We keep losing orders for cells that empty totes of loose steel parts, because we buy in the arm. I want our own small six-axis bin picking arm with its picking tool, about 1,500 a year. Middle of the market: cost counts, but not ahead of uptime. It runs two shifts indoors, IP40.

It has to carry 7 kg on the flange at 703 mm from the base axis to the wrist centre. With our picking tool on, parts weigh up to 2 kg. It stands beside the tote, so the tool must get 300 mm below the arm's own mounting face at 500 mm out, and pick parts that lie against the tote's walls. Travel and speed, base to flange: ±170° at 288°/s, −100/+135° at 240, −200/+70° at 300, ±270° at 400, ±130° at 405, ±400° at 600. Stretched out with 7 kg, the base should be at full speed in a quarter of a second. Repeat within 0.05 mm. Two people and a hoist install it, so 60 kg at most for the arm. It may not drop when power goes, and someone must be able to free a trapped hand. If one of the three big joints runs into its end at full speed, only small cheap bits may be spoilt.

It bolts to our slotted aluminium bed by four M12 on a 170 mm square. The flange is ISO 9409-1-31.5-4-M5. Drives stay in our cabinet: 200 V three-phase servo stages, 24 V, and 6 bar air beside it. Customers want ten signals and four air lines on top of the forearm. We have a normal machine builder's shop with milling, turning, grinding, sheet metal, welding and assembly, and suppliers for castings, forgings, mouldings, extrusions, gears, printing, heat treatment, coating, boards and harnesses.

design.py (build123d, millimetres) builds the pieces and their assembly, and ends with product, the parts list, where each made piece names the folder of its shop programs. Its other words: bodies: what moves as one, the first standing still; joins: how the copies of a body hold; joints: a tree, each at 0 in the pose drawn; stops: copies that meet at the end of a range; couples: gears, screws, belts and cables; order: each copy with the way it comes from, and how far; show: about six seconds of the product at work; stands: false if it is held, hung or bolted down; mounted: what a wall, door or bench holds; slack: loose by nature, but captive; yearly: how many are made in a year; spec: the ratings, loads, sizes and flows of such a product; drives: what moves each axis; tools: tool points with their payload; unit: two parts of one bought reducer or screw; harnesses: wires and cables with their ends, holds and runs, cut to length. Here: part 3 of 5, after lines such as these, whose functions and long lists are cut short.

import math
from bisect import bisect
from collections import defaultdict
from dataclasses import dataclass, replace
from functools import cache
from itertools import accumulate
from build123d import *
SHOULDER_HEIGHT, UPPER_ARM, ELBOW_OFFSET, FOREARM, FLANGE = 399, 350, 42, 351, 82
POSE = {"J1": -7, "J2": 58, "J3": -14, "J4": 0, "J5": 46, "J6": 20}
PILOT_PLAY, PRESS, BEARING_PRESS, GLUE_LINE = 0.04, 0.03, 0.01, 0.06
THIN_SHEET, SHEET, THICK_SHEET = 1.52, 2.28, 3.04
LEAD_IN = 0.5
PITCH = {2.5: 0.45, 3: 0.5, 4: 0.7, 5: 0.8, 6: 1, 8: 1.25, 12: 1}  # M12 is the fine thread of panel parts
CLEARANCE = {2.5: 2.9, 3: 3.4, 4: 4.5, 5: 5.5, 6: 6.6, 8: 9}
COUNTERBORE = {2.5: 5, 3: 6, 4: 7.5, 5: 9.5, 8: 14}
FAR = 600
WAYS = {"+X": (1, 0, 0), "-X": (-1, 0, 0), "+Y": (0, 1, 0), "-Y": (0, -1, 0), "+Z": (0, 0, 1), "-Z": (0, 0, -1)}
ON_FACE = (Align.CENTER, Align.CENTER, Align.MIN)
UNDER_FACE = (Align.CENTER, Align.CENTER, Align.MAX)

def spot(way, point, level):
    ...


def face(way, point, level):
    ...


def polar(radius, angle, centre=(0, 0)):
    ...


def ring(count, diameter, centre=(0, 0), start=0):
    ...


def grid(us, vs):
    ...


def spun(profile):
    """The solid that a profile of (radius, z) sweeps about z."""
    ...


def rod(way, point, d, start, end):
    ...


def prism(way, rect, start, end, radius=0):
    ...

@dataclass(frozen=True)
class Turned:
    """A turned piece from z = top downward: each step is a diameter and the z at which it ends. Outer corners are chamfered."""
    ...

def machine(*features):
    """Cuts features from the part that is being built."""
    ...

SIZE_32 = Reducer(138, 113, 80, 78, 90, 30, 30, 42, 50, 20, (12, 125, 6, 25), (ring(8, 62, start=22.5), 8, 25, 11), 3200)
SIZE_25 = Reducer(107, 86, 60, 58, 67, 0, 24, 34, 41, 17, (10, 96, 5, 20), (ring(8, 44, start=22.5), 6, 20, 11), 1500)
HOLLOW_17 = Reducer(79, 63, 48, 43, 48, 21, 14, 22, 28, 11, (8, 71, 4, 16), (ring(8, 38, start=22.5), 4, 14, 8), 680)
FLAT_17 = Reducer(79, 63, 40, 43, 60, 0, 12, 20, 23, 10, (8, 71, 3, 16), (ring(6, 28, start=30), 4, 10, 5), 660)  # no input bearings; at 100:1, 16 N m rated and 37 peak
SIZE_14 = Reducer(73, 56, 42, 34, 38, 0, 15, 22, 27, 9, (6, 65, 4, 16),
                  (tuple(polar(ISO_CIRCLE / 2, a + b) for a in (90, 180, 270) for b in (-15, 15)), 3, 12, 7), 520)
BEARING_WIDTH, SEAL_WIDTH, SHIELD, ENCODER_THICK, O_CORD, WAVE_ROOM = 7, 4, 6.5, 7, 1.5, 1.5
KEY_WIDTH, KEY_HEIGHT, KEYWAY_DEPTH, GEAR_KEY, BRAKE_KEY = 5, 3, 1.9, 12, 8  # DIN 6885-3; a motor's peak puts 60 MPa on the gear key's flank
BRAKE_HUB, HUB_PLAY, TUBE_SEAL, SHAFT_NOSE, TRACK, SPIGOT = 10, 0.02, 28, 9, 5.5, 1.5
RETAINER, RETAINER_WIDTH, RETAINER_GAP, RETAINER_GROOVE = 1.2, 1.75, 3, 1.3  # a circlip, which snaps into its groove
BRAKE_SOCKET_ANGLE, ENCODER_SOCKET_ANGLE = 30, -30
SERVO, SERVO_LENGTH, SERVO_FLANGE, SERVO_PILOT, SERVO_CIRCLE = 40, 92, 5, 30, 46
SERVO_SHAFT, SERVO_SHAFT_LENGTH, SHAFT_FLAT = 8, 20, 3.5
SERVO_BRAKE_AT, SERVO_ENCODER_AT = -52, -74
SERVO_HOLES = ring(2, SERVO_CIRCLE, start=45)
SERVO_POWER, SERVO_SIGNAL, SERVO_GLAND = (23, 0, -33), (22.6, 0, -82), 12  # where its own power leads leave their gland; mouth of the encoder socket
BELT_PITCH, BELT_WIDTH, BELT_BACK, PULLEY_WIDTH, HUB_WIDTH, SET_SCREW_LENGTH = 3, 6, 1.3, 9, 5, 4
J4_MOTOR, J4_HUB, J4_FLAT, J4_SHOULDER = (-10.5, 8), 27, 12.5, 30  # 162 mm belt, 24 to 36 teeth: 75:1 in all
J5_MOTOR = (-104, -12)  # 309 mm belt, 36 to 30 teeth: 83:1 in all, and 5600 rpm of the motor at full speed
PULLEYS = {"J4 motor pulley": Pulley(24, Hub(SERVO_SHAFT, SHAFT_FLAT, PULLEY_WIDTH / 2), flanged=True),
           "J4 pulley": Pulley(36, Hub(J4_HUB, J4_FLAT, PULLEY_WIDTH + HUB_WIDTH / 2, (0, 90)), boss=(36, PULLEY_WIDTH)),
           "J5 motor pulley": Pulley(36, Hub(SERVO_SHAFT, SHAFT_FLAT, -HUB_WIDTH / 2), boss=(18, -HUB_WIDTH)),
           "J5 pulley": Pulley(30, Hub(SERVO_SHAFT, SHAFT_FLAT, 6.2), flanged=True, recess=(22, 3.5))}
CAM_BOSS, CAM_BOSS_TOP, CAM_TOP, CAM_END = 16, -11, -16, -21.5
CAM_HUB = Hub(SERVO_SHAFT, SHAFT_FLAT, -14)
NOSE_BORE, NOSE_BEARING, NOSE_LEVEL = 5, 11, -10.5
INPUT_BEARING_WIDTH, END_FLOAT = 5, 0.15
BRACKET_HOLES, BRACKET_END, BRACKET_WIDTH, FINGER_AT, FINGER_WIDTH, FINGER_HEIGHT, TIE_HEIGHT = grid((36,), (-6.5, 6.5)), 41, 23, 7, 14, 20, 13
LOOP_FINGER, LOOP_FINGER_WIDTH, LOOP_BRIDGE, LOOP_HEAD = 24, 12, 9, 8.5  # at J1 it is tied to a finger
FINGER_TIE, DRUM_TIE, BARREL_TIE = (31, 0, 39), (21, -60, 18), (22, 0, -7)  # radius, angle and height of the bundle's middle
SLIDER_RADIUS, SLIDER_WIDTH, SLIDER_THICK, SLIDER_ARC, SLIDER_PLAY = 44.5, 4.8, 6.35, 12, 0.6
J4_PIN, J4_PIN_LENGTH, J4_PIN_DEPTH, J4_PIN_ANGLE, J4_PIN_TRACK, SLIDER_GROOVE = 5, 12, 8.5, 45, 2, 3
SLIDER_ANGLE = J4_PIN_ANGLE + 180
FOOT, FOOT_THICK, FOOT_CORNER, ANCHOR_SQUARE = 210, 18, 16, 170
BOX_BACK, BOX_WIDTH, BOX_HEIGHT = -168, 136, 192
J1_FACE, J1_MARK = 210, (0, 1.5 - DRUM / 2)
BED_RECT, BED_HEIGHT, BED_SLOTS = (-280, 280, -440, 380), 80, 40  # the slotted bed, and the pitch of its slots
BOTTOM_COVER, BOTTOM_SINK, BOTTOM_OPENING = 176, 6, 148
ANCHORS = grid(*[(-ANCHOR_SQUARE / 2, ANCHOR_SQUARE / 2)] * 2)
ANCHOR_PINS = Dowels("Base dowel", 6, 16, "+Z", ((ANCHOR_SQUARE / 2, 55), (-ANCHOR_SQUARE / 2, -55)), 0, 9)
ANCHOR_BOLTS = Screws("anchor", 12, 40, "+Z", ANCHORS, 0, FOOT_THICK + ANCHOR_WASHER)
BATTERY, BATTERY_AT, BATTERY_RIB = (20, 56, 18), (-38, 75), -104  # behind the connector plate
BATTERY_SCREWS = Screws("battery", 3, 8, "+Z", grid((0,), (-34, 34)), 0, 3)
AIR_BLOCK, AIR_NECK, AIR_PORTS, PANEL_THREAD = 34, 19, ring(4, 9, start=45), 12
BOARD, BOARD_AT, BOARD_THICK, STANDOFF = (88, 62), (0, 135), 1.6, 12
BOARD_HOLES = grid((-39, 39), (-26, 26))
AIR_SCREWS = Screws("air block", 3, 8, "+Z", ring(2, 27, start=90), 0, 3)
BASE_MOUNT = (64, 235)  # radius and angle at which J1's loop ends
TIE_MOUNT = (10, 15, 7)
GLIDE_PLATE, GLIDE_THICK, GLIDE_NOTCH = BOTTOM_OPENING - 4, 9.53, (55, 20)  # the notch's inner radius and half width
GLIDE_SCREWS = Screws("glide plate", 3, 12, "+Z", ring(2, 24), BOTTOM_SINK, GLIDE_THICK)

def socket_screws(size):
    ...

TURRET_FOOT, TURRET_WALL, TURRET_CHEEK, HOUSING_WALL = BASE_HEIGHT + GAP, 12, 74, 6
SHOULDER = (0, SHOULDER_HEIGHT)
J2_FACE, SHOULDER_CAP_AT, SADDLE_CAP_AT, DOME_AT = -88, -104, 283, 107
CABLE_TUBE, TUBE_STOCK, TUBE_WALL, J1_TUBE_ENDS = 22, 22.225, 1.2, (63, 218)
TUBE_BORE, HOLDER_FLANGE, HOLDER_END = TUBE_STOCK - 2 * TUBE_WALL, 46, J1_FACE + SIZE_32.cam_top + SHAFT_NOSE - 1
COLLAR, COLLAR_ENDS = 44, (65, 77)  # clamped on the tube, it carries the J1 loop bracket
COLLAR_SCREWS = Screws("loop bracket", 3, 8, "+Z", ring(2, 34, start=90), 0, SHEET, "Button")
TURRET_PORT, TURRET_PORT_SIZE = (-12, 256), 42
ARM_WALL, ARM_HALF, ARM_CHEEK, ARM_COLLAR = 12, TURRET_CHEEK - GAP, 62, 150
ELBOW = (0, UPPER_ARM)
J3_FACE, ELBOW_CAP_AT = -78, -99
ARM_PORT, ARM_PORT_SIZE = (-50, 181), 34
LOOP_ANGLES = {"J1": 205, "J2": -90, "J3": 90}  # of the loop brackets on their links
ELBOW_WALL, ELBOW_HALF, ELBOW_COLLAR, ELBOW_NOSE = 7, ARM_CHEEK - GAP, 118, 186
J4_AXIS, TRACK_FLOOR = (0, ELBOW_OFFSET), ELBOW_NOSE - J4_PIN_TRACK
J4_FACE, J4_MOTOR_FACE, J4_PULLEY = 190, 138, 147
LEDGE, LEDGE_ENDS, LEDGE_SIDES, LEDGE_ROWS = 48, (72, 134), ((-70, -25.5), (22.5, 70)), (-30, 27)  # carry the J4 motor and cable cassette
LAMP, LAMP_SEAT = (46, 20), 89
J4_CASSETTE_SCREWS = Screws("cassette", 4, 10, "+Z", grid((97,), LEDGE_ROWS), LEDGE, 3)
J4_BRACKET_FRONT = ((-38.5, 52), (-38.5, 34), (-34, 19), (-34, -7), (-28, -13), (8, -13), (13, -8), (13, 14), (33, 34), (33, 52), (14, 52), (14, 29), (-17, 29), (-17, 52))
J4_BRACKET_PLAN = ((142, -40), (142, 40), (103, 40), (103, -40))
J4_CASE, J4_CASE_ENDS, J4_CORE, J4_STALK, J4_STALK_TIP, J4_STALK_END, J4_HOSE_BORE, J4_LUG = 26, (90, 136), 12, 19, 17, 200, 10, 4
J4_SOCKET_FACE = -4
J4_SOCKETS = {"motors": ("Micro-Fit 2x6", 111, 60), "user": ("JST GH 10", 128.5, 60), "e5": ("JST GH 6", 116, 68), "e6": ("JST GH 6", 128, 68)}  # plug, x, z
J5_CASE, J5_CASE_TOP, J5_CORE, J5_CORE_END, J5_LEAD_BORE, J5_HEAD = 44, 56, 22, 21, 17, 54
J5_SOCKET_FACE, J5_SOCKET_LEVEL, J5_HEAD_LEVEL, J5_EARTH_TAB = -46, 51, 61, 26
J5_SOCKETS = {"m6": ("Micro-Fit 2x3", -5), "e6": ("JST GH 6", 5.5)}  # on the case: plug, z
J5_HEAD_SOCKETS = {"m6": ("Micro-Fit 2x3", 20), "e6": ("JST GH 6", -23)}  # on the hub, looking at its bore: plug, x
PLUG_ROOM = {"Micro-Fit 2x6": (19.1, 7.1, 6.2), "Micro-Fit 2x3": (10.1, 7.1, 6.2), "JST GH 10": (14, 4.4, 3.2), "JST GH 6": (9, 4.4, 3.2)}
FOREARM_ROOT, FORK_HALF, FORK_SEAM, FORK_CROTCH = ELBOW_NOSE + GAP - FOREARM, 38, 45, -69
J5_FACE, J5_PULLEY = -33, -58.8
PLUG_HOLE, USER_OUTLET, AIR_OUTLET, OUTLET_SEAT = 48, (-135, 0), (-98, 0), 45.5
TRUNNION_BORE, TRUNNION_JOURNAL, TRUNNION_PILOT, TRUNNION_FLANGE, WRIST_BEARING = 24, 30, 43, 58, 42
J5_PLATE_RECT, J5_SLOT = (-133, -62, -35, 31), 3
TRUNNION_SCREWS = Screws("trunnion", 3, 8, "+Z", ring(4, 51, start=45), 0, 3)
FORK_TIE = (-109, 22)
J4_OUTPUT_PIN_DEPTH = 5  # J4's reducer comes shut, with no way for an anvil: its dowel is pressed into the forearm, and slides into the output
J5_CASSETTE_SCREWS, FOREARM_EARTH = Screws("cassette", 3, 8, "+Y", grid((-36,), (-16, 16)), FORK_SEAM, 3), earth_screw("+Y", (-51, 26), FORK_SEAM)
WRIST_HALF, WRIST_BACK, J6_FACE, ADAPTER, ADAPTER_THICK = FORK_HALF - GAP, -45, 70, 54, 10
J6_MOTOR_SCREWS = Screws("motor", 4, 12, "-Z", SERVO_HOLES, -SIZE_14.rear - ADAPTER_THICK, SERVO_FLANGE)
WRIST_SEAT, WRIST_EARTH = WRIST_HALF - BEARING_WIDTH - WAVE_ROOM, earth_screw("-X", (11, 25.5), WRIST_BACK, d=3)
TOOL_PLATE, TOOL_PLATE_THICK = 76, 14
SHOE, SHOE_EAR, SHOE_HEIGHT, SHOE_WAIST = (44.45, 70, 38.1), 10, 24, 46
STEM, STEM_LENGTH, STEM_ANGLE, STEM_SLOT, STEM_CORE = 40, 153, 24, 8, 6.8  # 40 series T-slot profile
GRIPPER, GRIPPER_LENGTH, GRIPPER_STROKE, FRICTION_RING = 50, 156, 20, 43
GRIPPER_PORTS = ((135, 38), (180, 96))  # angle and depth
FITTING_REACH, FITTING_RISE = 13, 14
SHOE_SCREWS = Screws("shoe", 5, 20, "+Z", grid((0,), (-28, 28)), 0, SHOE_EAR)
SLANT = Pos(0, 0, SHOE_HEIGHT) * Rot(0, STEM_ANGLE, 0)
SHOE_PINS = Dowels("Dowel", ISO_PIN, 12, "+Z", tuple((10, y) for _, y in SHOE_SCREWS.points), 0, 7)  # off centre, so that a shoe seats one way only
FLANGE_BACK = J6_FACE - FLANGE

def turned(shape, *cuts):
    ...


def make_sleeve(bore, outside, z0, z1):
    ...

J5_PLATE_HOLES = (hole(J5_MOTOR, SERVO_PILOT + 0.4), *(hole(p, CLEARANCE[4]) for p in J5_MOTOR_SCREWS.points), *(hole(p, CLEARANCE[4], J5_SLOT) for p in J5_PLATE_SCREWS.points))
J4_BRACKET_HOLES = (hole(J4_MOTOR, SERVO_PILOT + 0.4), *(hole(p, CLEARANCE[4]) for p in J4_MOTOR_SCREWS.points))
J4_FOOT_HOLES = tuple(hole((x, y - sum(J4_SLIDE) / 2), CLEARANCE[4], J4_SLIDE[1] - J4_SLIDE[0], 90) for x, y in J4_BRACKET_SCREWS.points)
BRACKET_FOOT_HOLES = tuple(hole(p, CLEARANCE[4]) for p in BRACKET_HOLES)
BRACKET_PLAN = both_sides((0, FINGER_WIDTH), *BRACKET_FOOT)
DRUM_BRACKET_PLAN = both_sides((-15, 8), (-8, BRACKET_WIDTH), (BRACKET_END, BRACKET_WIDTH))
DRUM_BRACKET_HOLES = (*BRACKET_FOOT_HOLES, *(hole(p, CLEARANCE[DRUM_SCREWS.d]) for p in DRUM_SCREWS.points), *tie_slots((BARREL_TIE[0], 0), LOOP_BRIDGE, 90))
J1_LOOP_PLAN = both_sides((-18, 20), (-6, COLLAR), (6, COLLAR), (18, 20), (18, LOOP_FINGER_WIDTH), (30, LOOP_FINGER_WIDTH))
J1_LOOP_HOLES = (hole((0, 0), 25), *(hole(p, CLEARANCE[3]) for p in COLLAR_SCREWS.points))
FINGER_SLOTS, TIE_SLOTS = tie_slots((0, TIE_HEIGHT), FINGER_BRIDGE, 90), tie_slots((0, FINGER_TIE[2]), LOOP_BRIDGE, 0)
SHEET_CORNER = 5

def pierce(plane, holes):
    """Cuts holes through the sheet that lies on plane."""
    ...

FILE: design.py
def make_glide_plate():
    floor, half = GLIDE_NOTCH
    with BuildPart() as plate:
        with BuildSketch(Plane.XY.offset(BOTTOM_SINK)):
            Circle(GLIDE_PLATE / 2)
            with PolarLocations(floor + half, 1, BASE_MOUNT[1]):
                Rectangle(2 * half, 2 * half, mode=Mode.SUBTRACT)
        extrude(amount=GLIDE_THICK)
        machine(GLIDE_SCREWS.drilled())
    return plate.part


def make_j5_motor_plate():
    with BuildPart() as plate:
        add(prism("+Z", J5_PLATE_RECT, 0, THICK_SHEET, SHEET_CORNER))
        pierce(Plane.XY, J5_PLATE_HOLES)
    return plate.part


def make_j4_stop_slider():
    with BuildPart() as slider:
        with BuildSketch():
            SlotArc(Edge.make_three_point_arc(*(polar(SLIDER_RADIUS, k * SLIDER_ARC / 2) for k in (-1, 0, 1))), SLIDER_WIDTH)
        extrude(amount=SLIDER_THICK)
    return slider.part

def angle_section(corner, along_x, along_z, t):
    """A bent angle in the xz plane, from its outer corner, with an inner radius of one thickness."""
    x, z = corner
    tx, tz = math.copysign(t, along_x), math.copysign(t, along_z)
    with BuildSketch(Plane.XZ) as angle:
        Polygon((x, z), (x + along_x, z), (x + along_x, z + tz), (x + tx, z + tz), (x + tx, z + along_z), (x, z + along_z), align=None)
        fillet(angle.vertices().sort_by_distance((x, z))[0], 2 * t)
        fillet(angle.vertices().sort_by_distance((x + tx, z + tz))[0], t)
    return angle.sketch


def bent_finger(finger_at, foot, height, t, plan, holes):
    """A foot of the outline plan, with its finger bent up."""
    with BuildPart(mode=Mode.PRIVATE) as strip:
        extrude(angle_section((finger_at, 0), foot, height, t), amount=COLLAR, both=True)
        with BuildSketch():
            Polygon(*plan, align=None)
        extrude(amount=FAR, both=True, mode=Mode.INTERSECT)
        pierce(Plane.XY, holes)
    return strip.part


@cache
def make_cable_bracket():
    with BuildPart() as bracket:
        add(bent_finger(FINGER_AT, BRACKET_END, FINGER_HEIGHT, THIN_SHEET, BRACKET_PLAN, BRACKET_FOOT_HOLES))
        pierce(Plane.YZ.offset(FINGER_AT), FINGER_SLOTS)
    return bracket.part


@cache
def make_drum_bracket():
    with BuildPart() as bracket:
        with BuildSketch():
            Polygon(*DRUM_BRACKET_PLAN, align=None)
        extrude(amount=SHEET)
        pierce(Plane.XY, DRUM_BRACKET_HOLES)
    return bracket.part


def make_j1_loop_bracket():
    with BuildPart() as bracket:
        add(bent_finger(LOOP_FINGER, -COLLAR, FINGER_TIE[2] + LOOP_HEAD, SHEET, J1_LOOP_PLAN, J1_LOOP_HOLES))
        pierce(Plane.YZ.offset(LOOP_FINGER - SHEET), TIE_SLOTS)
    return bracket.part


def make_j4_motor_bracket():
    with BuildPart() as bracket:
        extrude(angle_section((J4_MOTOR_FACE + SHEET, LEDGE + SHEET), -100, -100, SHEET), amount=50, both=True)
        for plane, corners in ((Plane.XY, J4_BRACKET_PLAN), (Plane.YZ, J4_BRACKET_FRONT)):
            with BuildSketch(plane):
                Polygon(*corners, align=None)
            extrude(amount=FAR, both=True, mode=Mode.INTERSECT)
        pierce(Plane.YZ.offset(J4_MOTOR_FACE), J4_BRACKET_HOLES)
        pierce(Plane.XY.offset(LEDGE), J4_FOOT_HOLES)
    return bracket.part


BOARD_HOLE = 3.2


def make_encoder_board():
    with BuildPart() as board:
        with BuildSketch():
            Rectangle(*BOARD)
            with Locations(*BOARD_HOLES):
                Circle(BOARD_HOLE / 2, mode=Mode.SUBTRACT)
        extrude(amount=BOARD_THICK)
    return board.part


# ================================================================ bought pieces
SCREW_HEADS = {"Cap": {2.5: (4.5, 2.5, 2), 3: (5.5, 3, 2.5), 4: (7, 4, 3), 5: (8.5, 5, 4), 6: (10, 6, 5), 8: (13, 8, 6), 12: (18, 12, 10)},
               "Button": {3: (5.7, 1.65, 2), 4: (7.6, 2.2, 2.5)}}  # across, high, key
SCREW_STANDARDS = {"Cap": "ISO4762", "Button": "ISO7380"}


def revolved(*profile):
    """Adds the solid of a (radius, z) profile to the part that is being built."""
    revolve(Face(Wire.make_polygon([(r, 0, z) for r, z in profile])), Axis.Z)


@cache
def make_screw(head, d, length):
    across, high, key = SCREW_HEADS[head][d]
    crown = ((across / 2, 0.9 * high), (0.45 * across, high)) if head == "Cap" else ((across / 2, 0.15 * high), (0.45 * across, 0.45 * high), (0.25 * across, high))
    with BuildPart() as screw:
        revolved((0, -length), (0.4 * d, -length), (d / 2, 0.1 * d - length), (d / 2, 0), (across / 2, 0), *crown, (0, high))
        with BuildSketch(Plane.XY.offset(high)):
            RegularPolygon(key / 2, 6, major_radius=False)
        extrude(amount=-0.55 * high, mode=Mode.SUBTRACT)
    return screw.part


@cache
def make_set_screw():
    with BuildPart() as screw:
        Cylinder(1.5, SET_SCREW_LENGTH, align=UNDER_FACE)
        with BuildSketch():
            RegularPolygon(0.75, 6, major_radius=False)
        extrude(amount=-1.2, mode=Mode.SUBTRACT)
    return screw.part


@cache
def make_nut(d, flats, high):
    with BuildPart() as nut:
        with BuildSketch():
            RegularPolygon(flats / 2, 6, major_radius=False)
            Circle(d / 2, mode=Mode.SUBTRACT)
        extrude(amount=high)
    return nut.part


@cache
def make_lock_nut():
    with BuildPart() as nut:
        add([make_nut(4, 7, 3.2), make_sleeve(4, 6.2, 3.2, 5)])
    return nut.part


@cache
def make_dowel(d, length):
    return turned(Turned(length, ((d, 0),), edge=d / 10))


@cache
def make_wave_washer(seat):
    """Free, it is 3 high; it is drawn 0.2 into the bearing that it presses."""
    r, t = seat / 2, 0.3
    wave = [(r * k / 12, (WAVE_ROOM + 0.2 - t) * math.cos(math.pi * k / 12) ** 2) for k in range(-12, 13)]
    with BuildPart() as washer:
        with BuildSketch(Plane.XZ):
            with BuildLine():
                lower, upper = Spline(*wave), Spline(*((x, z + t) for x, z in wave))
                Line(lower @ 0, upper @ 0)
                Line(lower @ 1, upper @ 1)
            make_face()
        extrude(amount=r, both=True)
        add(make_sleeve(seat - 6.5, seat - 0.5, -1, 3), mode=Mode.INTERSECT)
    return washer.part


RUBBER_PRESS = 0.4
DUST_RINGS = {"J2": (130, 139), "J3": (95, 102)}


@cache
def make_tube_bush():
    r = TUBE_BORE / 2 + 0.04
    with BuildPart() as bush:
        revolved((r - 0.8, -5), (r - 0.3, -5), (r, -4), (r, 0), (12, 0), (12, 2), (r - 0.8, 2))
        fillet(bush.edges().filter_by(GeomType.CIRCLE).group_by(Axis.Z)[-1].sort_by(SortBy.RADIUS)[0], 1.8)
    return bush.part


def make_clamp_collar():
    """Slit, and drawn shut by a screw of its own."""
    width = COLLAR_ENDS[1] - COLLAR_ENDS[0]
    with BuildPart() as collar:
        revolve(Turned(0, ((COLLAR, -width),), ((CABLE_TUBE, -width),)).section(), Axis.Z)
        add([prism("+Z", (-COLLAR, 0, -0.75, 0.75), -width, 0), rod("+Y", (-16, -width / 2), COUNTERBORE[4], 5, COLLAR)], mode=Mode.SUBTRACT)
        add(face("+Y", (-16, -width / 2), 5).location * make_screw("Cap", 4, 14))
        machine(COLLAR_SCREWS.tapped())
    return collar.part


def make_tube_seal():
    bore, lip = (CABLE_TUBE - RUBBER_PRESS) / 2, TUBE_SEAL / 2
    with BuildPart() as seal:
        revolved((bore, 0), (lip - 0.6, 0), (lip, 3), (lip - 0.8, 3.4), (lip - 1.3, 1), (bore + 1.2, 1), (bore + 1.2, SEAL_WIDTH), (bore, SEAL_WIDTH))
    return seal.part


def make_end_cap(bore):
    r = bore / 2 + RUBBER_PRESS
    with BuildPart() as end_cap:
        revolved((0, 0), (r - 0.5, 0), (r, 1), (r, SEAL_WIDTH), (r - 1.5, SEAL_WIDTH), (r - 1.5, 1.5), (0, 1.5))
    return end_cap.part


@cache
def make_o_ring(bore, cord):
    with BuildPart() as o_ring:
        Torus((bore + cord) / 2, cord / 2)
    return o_ring.part


def make_inner_ring(bore, outside, width=BEARING_WIDTH):
    rim = (outside - bore) / 2
    with BuildPart() as inner:
        add(make_sleeve(bore, bore + 0.65 * rim - 0.1, 0, width))
        with Locations((0, 0, width / 2)):
            Torus((bore + rim) / 2, rim / 4 + 0.02, mode=Mode.SUBTRACT)
    return inner.part


def make_outer_ring(bore, outside, width=BEARING_WIDTH):
    rim = (outside - bore) / 2
    with BuildPart() as outer:
        add(make_sleeve(bore + 0.65 * rim, outside, 0, width))
        with Locations((0, 0, width / 2)):
            Torus((bore + rim) / 2, rim / 4)  # the row of balls
    return outer.part


@cache
def make_shaft_seal(m):
    lip, rim = m.track / 2 + 0.02, (m.seal + RUBBER_PRESS) / 2  # the lip as the shaft has spread it
    with BuildPart() as seal:
        revolved((rim, 0), (rim, SEAL_WIDTH), (rim - 1, SEAL_WIDTH), (rim - 1, 1), (lip + 1.5, 1), (lip + 1, 3.4), (lip, 3), (lip + 0.6, 0.3), (rim - 1, 0.3))
    return seal.part


def raceway(r, play):
    """The V in which the crossed rollers run, from the top down."""
    radius, middle, size = r.output / 2 + play, -(r.proud + r.hub) / 2, (r.hub - r.proud) / 4
    return (radius, middle + size), (radius - size, middle), (radius, middle - size)


@cache
def make_output_bearing(r):
    nose, bore = (r.nose - PILOT_PLAY) / 2, r.output / 2 + 0.05
    with BuildPart() as bearing:
        revolved((bore, -r.proud), *raceway(r, 0.05), (bore, -r.front), (nose, -r.front), (nose, -r.proud - LEAD_IN), (nose - LEAD_IN, -r.proud))
    return bearing.part


@cache
def make_circular_spline(r, motor_screws=None):
    with BuildPart() as spline:
        revolve(Turned(-r.front, ((r.flange - PILOT_PLAY, -r.rear), (r.pilot - PILOT_PLAY, -r.end)), ((r.cup + 0.2, -r.end),)).section(), Axis.Z)
        machine(r.flange_screws.drilled())
        if motor_screws:
            add([rod("-Z", p, motor_screws.d, -r.rear, -r.front) for p in motor_screws.points], mode=Mode.SUBTRACT)
    return spline.part


@cache
def make_flexspline(r):
    rim, cup, screws = (r.output - PILOT_PLAY) / 2, r.cup / 2, r.output_screws
    floor, mouth = r.hub if cup < rim else r.front + 0.2, min(-r.rear, CAM_END - 0.5)
    with BuildPart() as flexspline:
        revolved((r.bore / 2, 0), (rim - LEAD_IN, 0), (rim, -LEAD_IN), *raceway(r, -PILOT_PLAY / 2), (rim, -floor), (cup, -floor),
                 (cup, mouth), (cup - 1, mouth), (cup - 1, -floor - 0.5), (r.bore / 2, -floor - 0.5))
        if r is FLAT_17:
            seat = NOSE_LEVEL + INPUT_BEARING_WIDTH + END_FLOAT
            add([rod("+Z", (0, 0), d, -r.rear, z) for d, z in ((CAM_BOSS + 3, NOSE_LEVEL + 0.5), (NOSE_BEARING + PILOT_PLAY / 2, seat), (NOSE_BEARING - 1.5, seat + 1))], mode=Mode.SUBTRACT)
        with Locations(*screws.points):
            Cylinder(screws.d / 2, screws.tapped().depth, align=UNDER_FACE, mode=Mode.SUBTRACT)
        if r is HOLLOW_17:
            machine(r.output_pin("-Z", sunk=J4_OUTPUT_PIN_DEPTH).sliding())
        elif r is not SIZE_14:  # whose uneven bolt ring clocks the flange
            machine(r.output_pin().tight())
    return flexspline.part


@cache
def make_wave_generator(r, bore, hub, end):
    """The cam with its thin bearing, and its hub or input shaft down to z = end."""
    cam, top = r.cup / 2 - 1.1, r.cam_top
    with BuildPart() as generator:
        revolved((bore / 2, top), (cam, top), (cam, 0.5 - r.rear), (hub / 2, 0.5 - r.rear), (hub / 2, end), (bore / 2, end))
    return generator.part


def flats(hub, z0, z1, play=0):
    return [Rot(0, 0, angle) * prism("+Z", (hub.flat + play, hub.bore, -hub.bore, hub.bore), z0, z1) for angle in hub.angles]


def bore_hub(hub, z0, z1):
    """Cuts the bore, with a lead-in at z0, and the set screws' holes from the part that is being built."""
    r = hub.bore / 2
    add([rod("+Z", (0, 0), hub.bore, z0, z1) - flats(hub, z0, z1, HUB_PLAY), spun(((0, z0), (r + 0.3, z0), (hub.flat, z0 + r + 0.3 - hub.flat))),
         *(Rot(0, 0, angle) * rod("+X", (0, hub.level), 3, 0, FAR) for angle in hub.angles)], mode=Mode.SUBTRACT)


def make_j4_wave_generator():
    """Its hollow shaft has a shoulder and two flats for the pulley."""
    end = J4_PULLEY - J4_FACE
    shoulder = end + PULLEY_WIDTH + HUB_WIDTH
    with BuildPart() as generator:
        add([make_wave_generator(HOLLOW_17, HOLLOW_17.bore, J4_SHOULDER, shoulder), make_sleeve(HOLLOW_17.bore, J4_HUB - HUB_PLAY, end, shoulder)])
        add(flats(PULLEYS["J4 pulley"].hub, end, shoulder), mode=Mode.SUBTRACT)
    return generator.part


def make_bossed_wave_generator(r, end, floor):
    with BuildPart() as generator:
        add([rod("+Z", (0, 0), r.cup - 2.2, CAM_END, CAM_TOP), rod("+Z", (0, 0), CAM_BOSS, end, CAM_BOSS_TOP)])
        bore_hub(CAM_HUB, end, floor)
        add(rod("+Z", (0, 0), 4, end, 0), mode=Mode.SUBTRACT)  # the shaft's end is seen to seat through it
    return generator.part


def hub_keyway(m, z0, z1):
    return prism("+Z", (0, m.stub / 2 - KEYWAY_DEPTH + KEY_HEIGHT + 0.1, -KEY_WIDTH / 2, KEY_WIDTH / 2), z0, z1)


@cache
def make_keyed_wave_generator(m):
    r = m.reducer
    with BuildPart() as generator:
        add(make_wave_generator(r, m.stub, m.journal + 8, -r.end))
        add(hub_keyway(m, -r.end, r.cam_top), mode=Mode.SUBTRACT)
    return generator.part


@cache
def make_key(length):
    with BuildPart() as key:
        with BuildSketch():
            SlotOverall(length, KEY_WIDTH, rotation=90)
        extrude(amount=KEY_HEIGHT)
    return key.part


@cache
def make_retaining_ring(m):
    with BuildPart() as circlip:
        with BuildSketch():
            Circle((m.stub - 1) / 2 + RETAINER_WIDTH)
            Circle((m.stub - 1) / 2, mode=Mode.SUBTRACT)
            with Locations((0, m.stub / 2)):
                Rectangle(RETAINER_GAP, m.stub / 2, mode=Mode.SUBTRACT)
        extrude(amount=RETAINER)
    return circlip.part


def make_input_bearing(r, shaft):
    return make_sleeve(shaft + 0.06, r.cup + 0.2, -r.end, -r.rear - 0.3)


def servo_section():
    with BuildSketch() as frame:
        Rectangle(SERVO, SERVO)
        Circle(26.5, mode=Mode.INTERSECT)
        with Locations(*ring(2, SERVO_CIRCLE + 6, start=45)):
            RectangleRounded(12.5, 12.5, 4, mode=Mode.SUBTRACT)
    return frame.sketch


@cache
def make_servo_stator():
    x, _, z = SERVO_POWER
    with BuildPart() as case:
        extrude(servo_section(), amount=SERVO_BRAKE_AT)
        with BuildSketch():
            Rectangle(SERVO, SERVO)
            Circle(26.5, mode=Mode.INTERSECT)
            with Locations(*SERVO_HOLES):
                Circle(CLEARANCE[4] / 2, mode=Mode.SUBTRACT)
        extrude(amount=-SERVO_FLANGE)
        Cylinder((SERVO_PILOT - PILOT_PLAY) / 2, 2.5, align=ON_FACE)
        add(prism("+Z", (19, x + 3, -SERVO_GLAND / 2, SERVO_GLAND / 2), z, z + 15))
        add([rod("+Z", (0, 0), SERVO_SHAFT + 0.06, -FAR, FAR), rod("+Z", (0, 0), 20, SERVO_BRAKE_AT, -9)], mode=Mode.SUBTRACT)
    return case.part


@cache
def make_servo_brake():
    with BuildPart() as brake:
        extrude(Pos(0, 0, SERVO_BRAKE_AT) * servo_section(), amount=SERVO_ENCODER_AT - SERVO_BRAKE_AT)
        add([rod("+Z", (0, 0), SERVO_SHAFT + 0.06, -FAR, 0), rod("+Z", (0, 0), 29, SERVO_BRAKE_AT - 6, SERVO_BRAKE_AT - 3)], mode=Mode.SUBTRACT)
    return brake.part


@cache
def make_servo_encoder():
    x, _, z = SERVO_SIGNAL
    with BuildPart() as encoder:
        extrude(Pos(0, 0, SERVO_ENCODER_AT) * servo_section(), amount=-SERVO_LENGTH - SERVO_ENCODER_AT)
        add(prism("+Z", (19, x + 3, -5.5, 5.5), z - 7, z))
        add([rod("+Z", (0, 0), 30, 3 - SERVO_LENGTH, SERVO_ENCODER_AT), prism("+Z", (x - 2.2, x + 2.2, -4.5, 4.5), z - 3.2, z)], mode=Mode.SUBTRACT)
    return encoder.part


@cache
def make_servo_rotor():
    steps = ((SERVO_SHAFT, -11), (19, SERVO_BRAKE_AT + 4), (SERVO_SHAFT, SERVO_BRAKE_AT - 3.3), (28, SERVO_BRAKE_AT - 5.7), (SERVO_SHAFT, -80), (26, -82))
    with BuildPart() as rotor:
        revolve(Turned(SERVO_SHAFT_LENGTH, steps).section(), Axis.Z)
        add(prism("+Z", (SHAFT_FLAT, 5, -5, 5), 4, SERVO_SHAFT_LENGTH), mode=Mode.SUBTRACT)
    return rotor.part


@cache
def make_stator(m):
    with BuildPart() as stator:
        revolve(Turned(m.stator_top, ((m.stator, m.stator_end),), ((m.air_gap + 4, m.stator_top - 4), (m.air_gap + 0.6, m.stator_end + 4), (m.air_gap + 4, m.stator_end))).section(), Axis.Z)
        with Locations((m.terminal, 0, m.shield_end)):
            Box(8.4, 8.4, m.stator_end - m.shield_end + 1, align=ON_FACE)
            Box(7.1, 7.1, 6.2, align=ON_FACE, mode=Mode.SUBTRACT)
    return stator.part


def make_rotor(m):
    return make_sleeve(m.rotor_bore, m.air_gap - 0.6, m.stator_end + 3, m.stator_top - 3)


@cache
def make_brake(m):
    steps = ((m.journal + 7, m.shield_end - 2), (m.brake - 14, m.shield_end - 5), (m.journal + 5, m.brake_end + SPIGOT + 0.3), (m.encoder_spigot, m.brake_end))
    with BuildPart() as brake:
        revolve(Turned(m.shield_end, ((m.brake - PILOT_PLAY, m.brake_end),), steps).section(), Axis.Z)
        machine(m.brake_screws.sunk(m.brake_end), m.brake_screws.drilled())
        add([rod("-Z", p, 2.5, m.brake_end, m.encoder_screws.tapped().floor) for p in m.encoder_screws.points], mode=Mode.SUBTRACT)
        with Locations(Rot(0, 0, BRAKE_SOCKET_ANGLE) * Pos(m.brake / 2, 0, m.brake_end + 4)):
            Box(10.4, 7.5, 5.9, mode=Mode.SUBTRACT)
    return brake.part


@cache
def make_brake_disc(m):
    steps = ((m.journal + 3, m.shield_end - 2.2), (m.brake - 15, m.shield_end - 4.8), (m.journal + 3, m.hub_end))
    with BuildPart() as disc:
        revolve(Turned(m.shield_end, steps, ((m.stub, m.hub_end),)).section(), Axis.Z)  # the lining floats on the hub's splines
        add(hub_keyway(m, m.hub_end, m.shield_end), mode=Mode.SUBTRACT)
    return disc.part


@cache
def make_encoder(m):
    with BuildPart() as encoder:
        outside = ((m.encoder_spigot - PILOT_PLAY, m.brake_end), (m.encoder, m.encoder_end))
        revolve(Turned(m.brake_end + SPIGOT, outside, ((m.journal + 11, m.encoder_end),)).section(), Axis.Z)
        machine(m.encoder_screws.sunk(m.encoder_end), m.encoder_screws.drilled())
        with Locations(Rot(0, 0, ENCODER_SOCKET_ANGLE) * Pos(m.encoder / 2, 0, m.encoder_end + 3)):
            Box(6.4, *PLUG_ROOM["JST GH 6"][:2], mode=Mode.SUBTRACT)
        add(rod("+X", (0, m.ring_screw), CLEARANCE[3], -FAR, 0), mode=Mode.SUBTRACT)
    return encoder.part


@cache
def make_encoder_ring(m):
    end = m.encoder_end + 1.5
    with BuildPart() as code_ring:
        revolve(Turned(m.hub_end - RETAINER, ((m.journal + 3, m.brake_end - 0.5), (m.journal + 10, end)), ((m.stub, end),)).section(), Axis.Z)
        add(rod("+X", (0, m.ring_screw), 3, -FAR, 0), mode=Mode.SUBTRACT)
    return code_ring.part


def plug_room(plug, way, point, level, turn=0):
    """The hollow of a socket whose mouth looks along way."""
    wide, high, deep = PLUG_ROOM[plug]
    return face(way, point, level).location * Rot(0, 0, turn) * prism("+Z", (-wide / 2, wide / 2, -high / 2, high / 2), -deep, 0)


def make_j4_cassette_case():
    (x0, x1), screws = J4_CASE_ENDS, J4_CASSETTE_SCREWS
    with BuildPart() as case:
        add(rod("+X", J4_AXIS, J4_CASE, x0, x1))
        add(prism("+Z", (screws.points[0][0] - 5, screws.points[0][0] + 5, LEDGE_ROWS[0] - 5, LEDGE_ROWS[1] + 5), LEDGE, screws.seat, 3))
        add(prism("+Y", (100, x1 + 1, 52, 72), J4_SOCKET_FACE - 8, J4_SOCKET_FACE))
        add([rod("+X", J4_AXIS, J4_CORE + 0.1, x0, x1), rod("+X", J4_AXIS, J4_CASE - 2.5, x0 + 2, x1 - 2)], mode=Mode.SUBTRACT)
        add([plug_room(plug, "+Y", place, J4_SOCKET_FACE) for plug, *place in J4_SOCKETS.values()], mode=Mode.SUBTRACT)
        machine(screws.drilled())
    return case.part


def make_j4_cassette_hub():
    """Its stalk carries the flat cables through the reducer, and the air hoses in its bore. Its z is the elbow housing's x."""
    x0, x1 = J4_CASE_ENDS
    steps = ((J4_STALK_TIP - 0.1, J4_FACE - 1), (J4_STALK, x1 + 0.2), (J4_CORE, x0 - 0.2), (J4_STALK_TIP, x0 - 3))
    with BuildPart() as hub:
        revolve(Turned(J4_STALK_END, steps, ((J4_HOSE_BORE, x0 - 3),), 0.7).section(), Axis.Z)
        add(prism("+Z", (0.05 - J4_LUG / 2, J4_LUG / 2 - 0.05, 7, 9.8), J4_FACE - 2, J4_FACE + 4))
    return hub.part


def make_j5_cassette_case():
    floor, screws = FORK_SEAM + TRUNNION_SCREWS.grip, J5_CASSETTE_SCREWS
    x, z = screws.points[-1]
    with BuildPart() as case:
        add(rod("+Y", (0, 0), J5_CASE, floor + 0.2, J5_CASE_TOP))
        add(prism("+Y", (J5_SOCKET_FACE, 0, -11.5, 11.5), FORK_SEAM, J5_CASE_TOP))
        add(prism("+Y", (x - 5, x + 5, -z - 4, z + 4), FORK_SEAM, screws.seat, 3))
        add([rod("+Y", (0, 0), TRUNNION_FLANGE + 1, FORK_SEAM, floor + 0.2), rod("+Y", (0, 0), J5_CORE + 0.1, FORK_SEAM, J5_CASE_TOP),
             rod("+Y", (0, 0), J5_CASE - 2, floor + 1, J5_CASE_TOP - 0.8)], mode=Mode.SUBTRACT)
        add([plug_room(plug, "-X", (J5_SOCKET_LEVEL, z), J5_SOCKET_FACE, 90) for plug, z in J5_SOCKETS.values()], mode=Mode.SUBTRACT)
        machine(screws.drilled())
    return case.part


def make_j5_cassette_hub():
    """Its forked end reaches through the trunnion and is pushed 0.1 tight over the J6 motor's gland, which turns it without play."""
    head, fork = J5_CASE_TOP + 0.2, SERVO_GLAND / 2 - 0.05
    with BuildPart() as hub:
        add([rod("+Y", (0, 0), J5_CORE, J5_CORE_END, head), rod("+Y", (0, 0), J5_HEAD, head, head + 1), rod("+Y", (0, 0), J5_CORE + 2, head - 2, head - 1.2)])
        for plug, x in J5_HEAD_SOCKETS.values():
            wide, high, deep = PLUG_ROOM[plug]
            add(prism("+X", (head, J5_HEAD_LEVEL + high / 2 + 0.8, -wide / 2 - 1, wide / 2 + 1), x, x + math.copysign(deep + 1, x)))
            add(plug_room(plug, "-X" if x > 0 else "+X", (J5_HEAD_LEVEL, 0), x, 90), mode=Mode.SUBTRACT)
        add(prism("+Z", (-3, 3, head, J5_HEAD_LEVEL + 2), J5_EARTH_TAB, J5_EARTH_TAB + 2))
        add([rod("+Y", (0, 0), J5_LEAD_BORE, 0, FAR), prism("+Y", (-J5_CORE, J5_CORE, -fork, fork), 0, WRIST_SEAT + 2)], mode=Mode.SUBTRACT)
    return hub.part


@cache
def make_pulley(piece):
    p = PULLEYS[piece]
    with BuildPart() as pulley:
        with BuildSketch():
            Circle(p.radius)
            with PolarLocations(p.radius - 0.3, p.teeth, 180 / p.teeth):
                Circle(0.85, mode=Mode.SUBTRACT)
        extrude(amount=PULLEY_WIDTH)
        if p.flanged:
            with Locations((0, 0, 0), (0, 0, PULLEY_WIDTH - 1)):
                Cylinder(p.radius + 1.8, 1, align=ON_FACE)
        d, level = p.boss or (0, 0)
        if p.boss:
            add(rod("+Z", (0, 0), d, level, level + HUB_WIDTH))
        if p.recess:
            add(rod("+Z", (0, 0), p.recess[0], 0, p.recess[1]), mode=Mode.SUBTRACT)
        bore_hub(p.hub, min(level, 0), PULLEY_WIDTH + HUB_WIDTH)
    return pulley.part


def make_belt(joint, centres):
    """A toothed belt from the gear's pulley at the origin to the motor's on +x."""
    gear, motor = (PULLEYS[f"{joint} {piece}"].radius + 0.02 for piece in ("pulley", "motor pulley"))
    angle = math.degrees(math.acos((gear - motor) / centres))
    with BuildPart() as belt:
        with BuildSketch(Plane.XY.offset((PULLEY_WIDTH - BELT_WIDTH) / 2)):
            for back, mode in ((BELT_BACK, Mode.ADD), (0, Mode.SUBTRACT)):
                with BuildLine():
                    first = CenterArc((0, 0), gear + back, angle, 360 - 2 * angle)
                    second = CenterArc((centres, 0), motor + back, -angle, 2 * angle)
                    Line(first @ 1, second @ 0)
                    Line(second @ 1, first @ 0)
                make_face(mode=mode)
            span = centres * math.sin(math.radians(angle))
            with Locations(*(polar(s, side * (angle - 90), polar(gear - 0.2, side * angle)) for side in (1, -1) for s in range(8, int(span) - 6, BELT_PITCH))):
                Circle(0.8)  # the teeth in mesh are left off
        extrude(amount=BELT_WIDTH)
    return belt.part


def make_flange_socket(size, pins):
    shell, rear, flange, _ = size
    with BuildPart() as socket:
        with BuildSketch():
            RectangleRounded(flange, flange, 3)
        extrude(amount=3)
        revolved((0, -14), (rear / 2, -14), (rear / 2, 1), (shell / 2, 1), (shell / 2, 20), (shell / 2 - 2, 20), (shell / 2 - 2, 8), (0, 8))
        with Locations(*((x, y, 8) for x, y in pins)):
            Cylinder(0.6, 8, align=ON_FACE)
        machine(socket_screws(size).drilled())
    return socket.part


@cache
def make_panel_part(head, height, depth):
    """A socket, button or lamp with an M12 x 1 thread behind its collar."""
    with BuildPart() as part:
        revolved((0, -depth), (PANEL_THREAD / 2, -depth), (PANEL_THREAD / 2, 0), (head / 2, 0), (head / 2, 2.5), (head / 2 - 1.5, 2.5), (head / 2 - 1.5, height), (0, height))
        fillet(part.edges().sort_by(Axis.Z)[-1], 2)
    return part.part


def make_brake_button():
    """The button lies 6 deep in its guard collar."""
    with BuildPart() as button:
        add(make_panel_part(22, 12, PANEL_DEPTH))
        add(rod("+Z", (0, 0), 14, 6, 12), mode=Mode.SUBTRACT)
    return button.part


@cache
def make_air_block():
    with BuildPart() as block:
        revolve(Turned(11, ((AIR_NECK + 1, AIR_SCREWS.grip), (AIR_BLOCK, 0), (AIR_NECK, -7))).section(), Axis.Z)
        with Locations(*AIR_PORTS):
            Cylinder(1, 30, mode=Mode.SUBTRACT)
        machine(AIR_SCREWS.drilled())
    return block.part


def make_battery():
    with BuildPart() as battery:
        Box(*BATTERY, align=ON_FACE)
        fillet(battery.edges().filter_by(Axis.Y).group_by(Axis.Z)[-1], 6)
        Box(10, BATTERY[1] + 22, BATTERY_SCREWS.grip, align=ON_FACE)
        machine(BATTERY_SCREWS.drilled())
    return battery.part


@cache
def make_tie_mount():
    with BuildPart() as mount:
        Box(*TIE_MOUNT, align=ON_FACE)
        with Locations((0, 0, TIE_MOUNT[2])):
            CounterBoreHole(CLEARANCE[3] / 2, 3.2, TIE_MOUNT[2] - 3)
        with Locations((0, 0, 5)):
            Box(4, FAR, 1.6, mode=Mode.SUBTRACT)
    return mount.part


BED_THREAD = 24
BED_GRAMS = 39000  # 14.5 litres of aluminium, with its three bearers


def make_bed():
    x0, x1, y0, y1 = BED_RECT
    anchored = lambda x: abs(abs(x) - ANCHOR_SQUARE / 2) < 12
    with BuildPart() as bed:
        with BuildSketch(Plane.XZ.offset(-y1)):
            with Locations(((x0 + x1) / 2, -BED_HEIGHT / 4)):
                RectangleRounded(x1 - x0, BED_HEIGHT / 2, 3)
            with Locations(*((x, 0) for x in range(x0 + BED_SLOTS, x1, BED_SLOTS) if not anchored(x))):
                Polygon((-4, 1), (-4, -4), (-10, -4), (-10, -7), (-5, -12), (5, -12), (10, -7), (10, -4), (4, -4), (4, 1), align=None, mode=Mode.SUBTRACT)
                with Locations((0, -26)):
                    Rectangle(BED_SLOTS - 3, 23, mode=Mode.SUBTRACT)
        extrude(amount=y1 - y0)
        add([prism("+Z", (x0, x1, y, y + 80), -BED_HEIGHT, -BED_HEIGHT / 2) for y in (y0 + 40, -40, y1 - 120)])  # bearers
        with Locations(*grid((-ANCHOR_SQUARE / 2, ANCHOR_SQUARE / 2), (y0 + 80, y1 - 80))):  # for M12 floor anchors
            CounterBoreHole(6.75, 10, 13)
        with Locations(*ANCHORS):
            Cylinder(ANCHOR_BOLTS.d / 2, BED_THREAD, align=UNDER_FACE, mode=Mode.SUBTRACT)
        machine(ANCHOR_PINS.tight())
    return bed.part


def make_blanking_plug():
    r = PLUG_HOLE / 2
    with BuildPart() as plug:
        revolved((0, 2.5), (r, 2.5), (r + 2, 1), (r + 2, 0), (r, 0), (r + 0.6, -1), (r + 0.6, -5), (r - 1, -6), (r - 2.5, -6), (r - 2.5, 0), (0, 0))
    return plug.part


PISTON, PISTON_LENGTH, GRIPPER_FLOOR = 40, 74, 2


def make_gripper_body():
    floor = GRIPPER_LENGTH - GRIPPER_FLOOR
    with BuildPart() as body:
        with BuildSketch():
            RectangleRounded(32, SHOE[1], 10)
        extrude(amount=12)
        revolved((0, 0), (15, 0), (15, 24), (GRIPPER / 2 - 2, 24), (GRIPPER / 2, 26), (GRIPPER / 2, floor - 8),
                 (FRICTION_RING / 2, floor - 8), (FRICTION_RING / 2, GRIPPER_LENGTH), (0, GRIPPER_LENGTH))
        add(rod("+Z", (0, 0), PISTON + 0.1, floor - PISTON_LENGTH - GRIPPER_STROKE, floor), mode=Mode.SUBTRACT)
        add(rod("+Z", (0, 0), 6, GRIPPER_PORTS[0][1] - 4, floor - 1), mode=Mode.SUBTRACT)
        with Locations(*SHOE_SCREWS.points):
            Cylinder(SHOE_SCREWS.d / 2, 12, align=ON_FACE, mode=Mode.SUBTRACT)
        add([Rot(0, 180, 0) * pin_hole for pin_hole in SHOE_PINS.tight().solids()], mode=Mode.SUBTRACT)
        with Locations(*map(port_frame, GRIPPER_PORTS)):
            Cylinder(2.5, GRIPPER / 2, align=UNDER_FACE, mode=Mode.SUBTRACT)
    return body.part


def port_frame(port):
    """z looks out of the gripper's port, x toward the flange."""
    angle, depth = port
    return Rot(0, 0, angle) * Pos(GRIPPER / 2, 0, depth) * Rot(0, 90, 0)


def make_gripper_magnet():
    floor = GRIPPER_LENGTH - GRIPPER_FLOOR
    return turned(Turned(floor, ((PISTON - 4, floor - PISTON_LENGTH + 10), (PISTON, floor - PISTON_LENGTH))))


@cache
def make_elbow_fitting():
    with BuildPart() as fitting:
        revolve(Turned(FITTING_REACH + 6, ((10, 0), (5, -4))).section(), Axis.Z)
        add(rod("+X", (0, FITTING_REACH), 11, 0, FITTING_RISE))
        add([rod("+Z", (0, 0), 2.5, -4, FITTING_REACH), rod("+X", (0, FITTING_REACH), 4, -2, FITTING_RISE)], mode=Mode.SUBTRACT)
    return fitting.part


BASE = Pos(0, 0, BED_HEIGHT) * Rot(0, 0, 180)
TURRET = BASE * Rot(0, 0, POSE["J1"])
ARM = TURRET * Pos(0, 0, SHOULDER_HEIGHT) * Rot(0, POSE["J2"], 0)
HOUSING = ARM * Pos(0, 0, UPPER_ARM) * Rot(0, POSE["J3"], 0)
FORK = HOUSING * Pos(FOREARM, 0, ELBOW_OFFSET) * Rot(POSE["J4"], 0, 0)
WRIST = FORK * Rot(0, POSE["J5"], 0)
TOOL = WRIST * Pos(FLANGE, 0, 0) * Rot(0, 90, 0) * Rot(0, 0, POSE["J6"])
LINKS = ("base", "turret", "upper arm", "elbow", "forearm", "wrist", "flange")


def on(frame, way, point, level, turn=0):
    return frame * face(way, point, level).location * Rot(0, 0, turn)


def at(frame, *point):
    return [round(v, 3) for v in (frame * Pos(*point)).position]


def toward(frame, way):
    return [round(v, 6) for v in (frame * Pos(*WAYS.get(way, way))).position - frame.position]


REDUCER_AT = {"J1": on(BASE, "+Z", (0, 0), J1_FACE, 180), "J2": on(ARM, "-Y", (0, 0), J2_FACE, 90), "J3": on(HOUSING, "-Y", (0, 0), J3_FACE),
              "J4": on(HOUSING, "+X", J4_AXIS, J4_FACE), "J5": on(FORK, "+Y", (0, 0), J5_FACE), "J6": on(WRIST, "+X", (0, 0), J6_FACE)}

OUTPUT_AT = {"J1": on(TURRET, "+Z", (0, 0), J1_FACE), "J2": on(TURRET, "-Y", SHOULDER, J2_FACE), "J3": on(ARM, "-Y", ELBOW, J3_FACE),
             "J4": on(FORK, "+X", (0, 0), J4_FACE - FOREARM), "J5": on(WRIST, "+Y", (0, 0), J5_FACE), "J6": TOOL * Pos(0, 0, FLANGE_BACK)}
SERVO_AT = {"J4": on(HOUSING, "+X", J4_MOTOR, J4_MOTOR_FACE), "J5": on(FORK, "-Y", J5_MOTOR, -FORK_SEAM, 90), "J6": REDUCER_AT["J6"] * Pos(0, 0, J6_MOTOR_SCREWS.level)}
PULLEY_AT = {"J4": on(HOUSING, "+X", J4_AXIS, J4_PULLEY), "J5": on(FORK, "-Y", (0, 0), J5_PULLEY)}
BATTERY_PLACE = on(BASE, "-X", BATTERY_AT, BATTERY_RIB)
PANEL = on(BASE, "+X", (0, 0), BOX_BACK - THICK_SHEET)
BRACKET_AT = {"turret": on(TURRET, "-Y", TURRET_PORT, TURRET_CHEEK + THIN_SHEET), "arm": on(ARM, "-Y", ARM_PORT, ARM_CHEEK + THIN_SHEET),
              "fork": on(FORK, "-Y", FORK_TIE, FORK_SEAM + THIN_SHEET)}
LOOP_AT = {"J1": on(TURRET, "-Z", (0, 0), COLLAR_ENDS[0], -LOOP_ANGLES["J1"]), "J2": on(ARM, "+Y", (0, 0), ARM_HALF, -LOOP_ANGLES["J2"]),
           "J3": on(HOUSING, "+Y", (0, 0), ELBOW_HALF, -LOOP_ANGLES["J3"])}
UPPER_SHOE = TOOL * Pos(0, 0, TOOL_PLATE_THICK)
LOWER_SHOE = UPPER_SHOE * SLANT * Pos(0, 0, STEM_LENGTH) * Rot(0, 180, 0) * SLANT.inverse()
HAND = LOWER_SHOE * Rot(0, 180, 0)
J5_PLATE_AT = on(FORK, "-Y", (0, 0), -FORK_SEAM)
SLIDER_AT = on(HOUSING, "+X", J4_AXIS, TRACK_FLOOR - SLIDER_GROOVE, 90 - SLIDER_ANGLE)
LAMP_AT = on(HOUSING, "+Z", LAMP, LAMP_SEAT)

# joint: reducer, its size and ratio, the body that carries it, the body on its output
GEARING = {"J1": (SIZE_32, "32 hollow", 100, "base", "turret"), "J2": (SIZE_32, "32 hollow", 120, "upper arm", "turret"),
           "J3": (SIZE_25, "25", 100, "elbow", "upper arm"), "J4": (HOLLOW_17, "17 hollow shaft", 50, "elbow", "forearm"),
           "J5": (FLAT_17, "17 flat", 100, "forearm", "wrist"), "J6": (SIZE_14, "14", 50, "wrist", "flange")}

# ================================================================ pieces, and the order in which they go together
WHITE, DARK = "#f3f1ea", "#2b2c2e"
CAST, ALLOY, STEEL, PLATE = "aluminium A356", "aluminium 6061-T6", "steel C45", "steel DC01"
MADE = {
    **dict.fromkeys(("Base", "Turret", "Turret cable housing", "Upper arm", "Arm cable housing", "Elbow housing", "Forearm"), (CAST, f"{WHITE} paint")),
    "Wrist body": (CAST, f"{DARK} paint"), "Wrist cap": ("ABS", f"{DARK} plastic"),
    **dict.fromkeys(("Large cap", "Small cap", "Shoulder dome", "Arm cover", "Elbow cover", "Fork cover"), ("ABS", f"{WHITE} plastic")),
    **{f"{size} {piece}": (STEEL, "blackened steel") for size in ("Large", "Small") for piece in ("motor housing", "end shield")},
    **dict.fromkeys(("Large rotor shaft", "Small rotor shaft"), (STEEL, "steel")),
    **dict.fromkeys(("Trunnion", "Calibration boss"), (STEEL, "blackened steel")), "Tool flange": ("stainless steel 303", "stainless steel"),
    **dict.fromkeys(("J6 adapter", "Tool plate", "Stem shoe"), (ALLOY, "aluminium")), "Stem": ("aluminium 6063-T6", "aluminium"),
    "J1 cable tube": ("mild steel S235", "blackened steel"), "J4 stop slider": (STEEL, "blackened steel"),
    **dict.fromkeys(("Connector plate", "Bottom cover", "J5 motor plate", "J4 motor bracket", "Cable bracket"), (PLATE, "zinc steel")),
    "Encoder board": ("FR4", "green plastic"),
    **dict.fromkeys(("J1 loop bracket", "Drum bracket"), (PLATE, "zinc steel")), "Tube holder": (STEEL, "blackened steel"),
    "J5 input housing": (STEEL, "blackened steel"), "J5 input shaft": (STEEL, "steel"),
    "Stop post": ("structural steel S355", "blackened steel"), **dict.fromkeys(("J2 buffer", "J3 buffer", "Loop drum", "Glide plate"), ("acetal (POM)", f"{WHITE} plastic")),
}
PIECES = {name: {"folder": name.lower().replace(" ", "_"), "material": material, "finish": finish} for name, (material, finish) in MADE.items()}
PLACES, BODIES, JOINS = defaultdict(list), defaultdict(list, {link: [] for link in LINKS}), []


def buy(piece, name, finish=None, grams=None, threads=None, **more):
    PIECES[piece] = {"bought": name, **{key: value for key, value in dict(finish=finish, grams=grams, threads=threads, **more).items() if value}}
    return piece


def thread(d, start, end, male=False):
    return {"male": male, "d": d, "pitch": PITCH[d], "from": list(start), "to": list(end)}


def threads_for(screws):
    holes = screws.tapped()
    return [thread(holes.d, spot(holes.way, p, holes.top), spot(holes.way, p, holes.floor)) for p in holes.points]


def copy(piece, body, place, **joins):
    """Places a copy on a body, with its joins (press="Shaft-1"), and gives its name."""
    PLACES[piece].append(place)
    name = f"{piece}-{len(PLACES[piece])}"
    BODIES[body].append(name)
    JOINS.extend([name, other, how] for how, other in joins.items() if other)
    return name


def put(copies, frame=None, way=None, travel=60):
    step = {"put": [copies] if isinstance(copies, str) else list(copies)}
    return {**step, "from": toward(frame, way), "travel": travel} if way else step


def group(name, steps, frame, way, travel):
    return {"group": name, "steps": list(steps)}, put("@" + name, frame, way, travel)


def screw_in(screws, body, frame, travel=60):
    size = f"M{screws.d}x{screws.length}"
    piece = buy(f"{screws.head} screw {size}", f"{SCREW_STANDARDS[screws.head]} {size}", "zinc steel")
    return put([copy(piece, body, on(frame, screws.way, p, screws.seat)) for p in screws.points], frame, screws.way, travel)


def screw_on(piece, body, place, screws, frame, travel=60):
    """Two steps: a piece comes from where its screws come from, and they follow."""
    return put(copy(piece, body, place), frame, screws.way, travel), screw_in(screws, body, frame, travel)


def bearing(bore, place, inner, outer):
    """Both rings of a thin sealed ball bearing. inner and outer: each ring's body, and the copy it is pressed on (None if it floats)."""
    number = 680 + bore if bore < 10 else 6800 + bore // 5
    name, grams = (f"BEARING {number}", None) if bore <= 20 else (f"sealed ball bearing {number}-2RS {bore} x {bore + 12} x {BEARING_WIDTH}", 0.4 * bore)
    return [copy(buy(f"Bearing {number} {side} ring", name, "steel", grams), body, place, press=seat) for side, (body, seat) in (("inner", inner), ("outer", outer))]


def wave_washer(size, seat):
    return buy(f"{size} wave washer", f"wave washer for a {seat} bearing seat", "steel", material="spring steel", flexible=True)


def press_in(dowels, host, body, frame):
    return put([copy(dowels.piece, body, on(frame, dowels.way, p, dowels.floor), press=host) for p in dowels.points], frame, dowels.way, 45)


def output_dowel(joint):
    r, *_, moved = GEARING[joint]
    return press_in(r.output_pin(), f"{joint} flexspline-1", moved, OUTPUT_AT[joint])


def output_end_cap(joint):
    """Where no tube passes through a hollow gear, a cap in the output's bore keeps the grease in the cup"""
    r, *_, moved = GEARING[joint]
    return put(copy("Output end cap", moved, on(OUTPUT_AT[joint], "-Z", (0, 0), SEAL_WIDTH - r.hub), press=f"{joint} flexspline-1"), OUTPUT_AT[joint], "-Z")


def reducer(joint, motor_screws=None):
    """The gear's three parts, and its wave generator."""
    r, size, ratio, fixed, moved = GEARING[joint]
    name = f"strain wave reducer size {size} {ratio}:1 with crossed roller bearing and output seal"
    part = lambda piece, share, threads=None, finish="steel": buy(f"{joint} {piece}", name, finish, round(r.grams * share), threads)
    outside = "blackened steel" if joint == "J6" else "steel"
    cam = part("wave generator", 0.09 if r.front > 20 else 0.07, hub_threads(CAM_HUB, CAM_BOSS / 2) if joint in ("J5", "J6") else None)
    copies = [copy(part("circular spline", 0.38, motor_screws and threads_for(motor_screws), outside), fixed, REDUCER_AT[joint]),
              copy(part("output bearing", 0.28 if r.front > 20 else 0.19, None, outside), fixed, REDUCER_AT[joint]),
              copy(part("flexspline", 0.25, threads_for(r.output_screws)), moved, OUTPUT_AT[joint]),
              copy(cam, f"{joint} rotor" if motor_screws else f"{joint} input", REDUCER_AT[joint])]
    return [*copies, copy(part("input bearing", 0.04), fixed, REDUCER_AT[joint])] if joint == "J4" else copies


def hub_threads(hub, radius):
    return [thread(3, (*polar(radius, angle), hub.level), (*polar(hub.flat, angle), hub.level)) for angle in hub.angles]


def set_screws(hub, body, frame):
    return [put(copy("Set screw", body, on(frame * Rot(0, 0, angle), "+X", (0, hub.level), hub.flat + SET_SCREW_LENGTH)), frame * Rot(0, 0, angle), "+X", 40) for angle in hub.angles]


# size: motor, brake, and the grams of stator, rotor and brake
FRAMELESS = {"Large": ("750 W 200 V 2.4 Nm 4.4 A", "3.2 Nm 12 W", 690, 160, 200), "Small": ("400 W 200 V 1.25 Nm 2.6 A", "1.4 Nm 9 W", 360, 150, 140)}


def drive_unit(joint, m):
    """The steps that build a combined motor and gear unit on the bench."""
    frame, fixed, turning, size = REDUCER_AT[joint], GEARING[joint][3], f"{joint} rotor", m.name
    rating, holds, stator_grams, rotor_grams, brake_grams = FRAMELESS[size]
    motor, brake, encoder = f"frameless servo motor {rating}", f"spring-applied brake 24 V {holds}", f"multi-turn absolute encoder 5 V RS-485, bore {m.stub}"
    level = lambda z: frame * Pos(0, 0, z)
    behind = lambda copies: put(copies, frame, "-Z", 110)
    housing, shield = copy(f"{size} motor housing", fixed, frame), copy(f"{size} end shield", fixed, frame)
    shaft = copy(f"{size} rotor shaft", turning, frame)
    *gear, wave_generator = reducer(joint, m.housing_screws)
    seal = buy(f"{size} shaft seal", f"radial shaft seal FKM {m.track} x {m.seal} x {SEAL_WIDTH}", "black rubber", 3, material="rubber FKM")
    retainer = buy(f"{size} retaining ring", f"flat wire circlip {RETAINER_WIDTH} x {RETAINER} for a {m.stub} shaft", "steel", material="spring steel", flexible=True)
    code_ring = buy(f"{size} encoder ring", encoder, "steel", 15, [thread(3, (-m.journal / 2 - 5, 0, m.ring_screw), (-m.stub / 2, 0, m.ring_screw))])
    key = lambda piece, keyway, out: {"put": [copy(piece, turning, on(frame, "+X", (0, (keyway.start[1] + keyway.end[1]) / 2), keyway.floor), press=shaft)],
                                      "path": [toward(frame, (5, 0, 0)), toward(frame, (0, 0, out))]}
    return [
        put(housing), behind(copy(seal, fixed, level(m.wall - SEAL_WIDTH), press=housing)),
        behind(copy(buy(f"{size} stator", motor, "copper", stator_grams), fixed, frame, glue=housing)),
        behind(copy(wave_washer(size, m.bearing), fixed, level(m.wall - SEAL_WIDTH) * Rot(180, 0, 0))),
        *group(f"{joint} rotor set", [
            put(shaft), behind(copy(buy(f"{size} rotor", motor, "steel", rotor_grams), turning, frame, glue=shaft)),
            put(bearing(m.journal, level(m.front_bearing), (turning, shaft), (fixed, None)), frame, "+Z"),
            *([put(copy("Shaft end cap", turning, level(-m.reducer.rear), press=shaft), frame, "+Z")] if joint == "J2" else [])], frame, "-Z", 110),
        behind(shield), screw_in(m.shield_screws, fixed, frame),
        behind(bearing(m.journal, level(m.shield_end), (turning, shaft), (fixed, None))),  # pressed on by its inner ring, with the shaft's free nose on an anvil
        key("Brake key", m.keyways[1], -50),
        behind([copy(buy(f"{size} brake", brake, "zinc steel", brake_grams, threads_for(m.encoder_screws)), fixed, frame), copy(buy(f"{size} brake disc", brake, "steel", 25), turning, frame)]),
        screw_in(m.brake_screws, fixed, frame), behind(copy(retainer, turning, level(m.hub_end - RETAINER), snap=shaft)),
        behind([copy(buy(f"{size} encoder", encoder, "black plastic", 25), fixed, frame), copy(code_ring, turning, frame)]),
        screw_in(m.encoder_screws, fixed, frame),
        put(copy("Set screw", turning, on(frame, "-X", (0, m.ring_screw), (HUB_PLAY - m.stub) / 2 - SET_SCREW_LENGTH)), frame, "-X", 40),
        # the finished motor takes the wave generator; the gear gets its dowel over an anvil in its empty cup, is greased, and is eased on
        key("Gear key", m.keyways[0], 50), put(wave_generator, frame, "+Z"), put(copy(retainer, turning, level(m.reducer.cam_top), snap=shaft), frame, "+Z"),
        put(copy(buy(f"{size} O-ring", f"ORING {m.reducer.pilot}x{O_CORD}"), fixed, level(-m.reducer.rear - 0.4 * O_CORD)), frame, "+Z"),
        *group(f"{joint} gear set", [put(gear), output_dowel(joint), *([output_end_cap(joint)] if joint == "J2" else [])], frame, "+Z", 60),
        screw_in(m.housing_screws, fixed, frame, 110),
    ]


def servo(joint):
    name, fixed, frame = "AC servo motor 100 W 200 V 0.32 Nm 1.1 A, 6000 rpm at most, 40 frame, with shaft seal, 24 V brake, multi-turn encoder and power leads", GEARING[joint][3], SERVO_AT[joint]
    return [copy(buy("Servo stator", name, "black paint", 330), fixed, frame), copy(buy("Servo brake", name, "aluminium", 190), fixed, frame),
            copy(buy("Servo encoder", name, "black plastic", 40), fixed, frame), copy(buy("Servo rotor", name, "steel", 110), f"{joint} rotor", frame)]


def pulley(piece, body, frame, way="+Z"):
    """Steps: a pulley, and the set screws that bear on its shaft's flats."""
    p = PULLEYS[piece]
    buy(piece, f"timing pulley 3GT {p.teeth} teeth, bore {p.hub.bore} with flats", "aluminium", p.teeth // 2, hub_threads(p.hub, p.boss[0] / 2 if p.boss else p.radius))
    return put(copy(piece, body, frame), frame, way, 30), *set_screws(p.hub, body, frame)
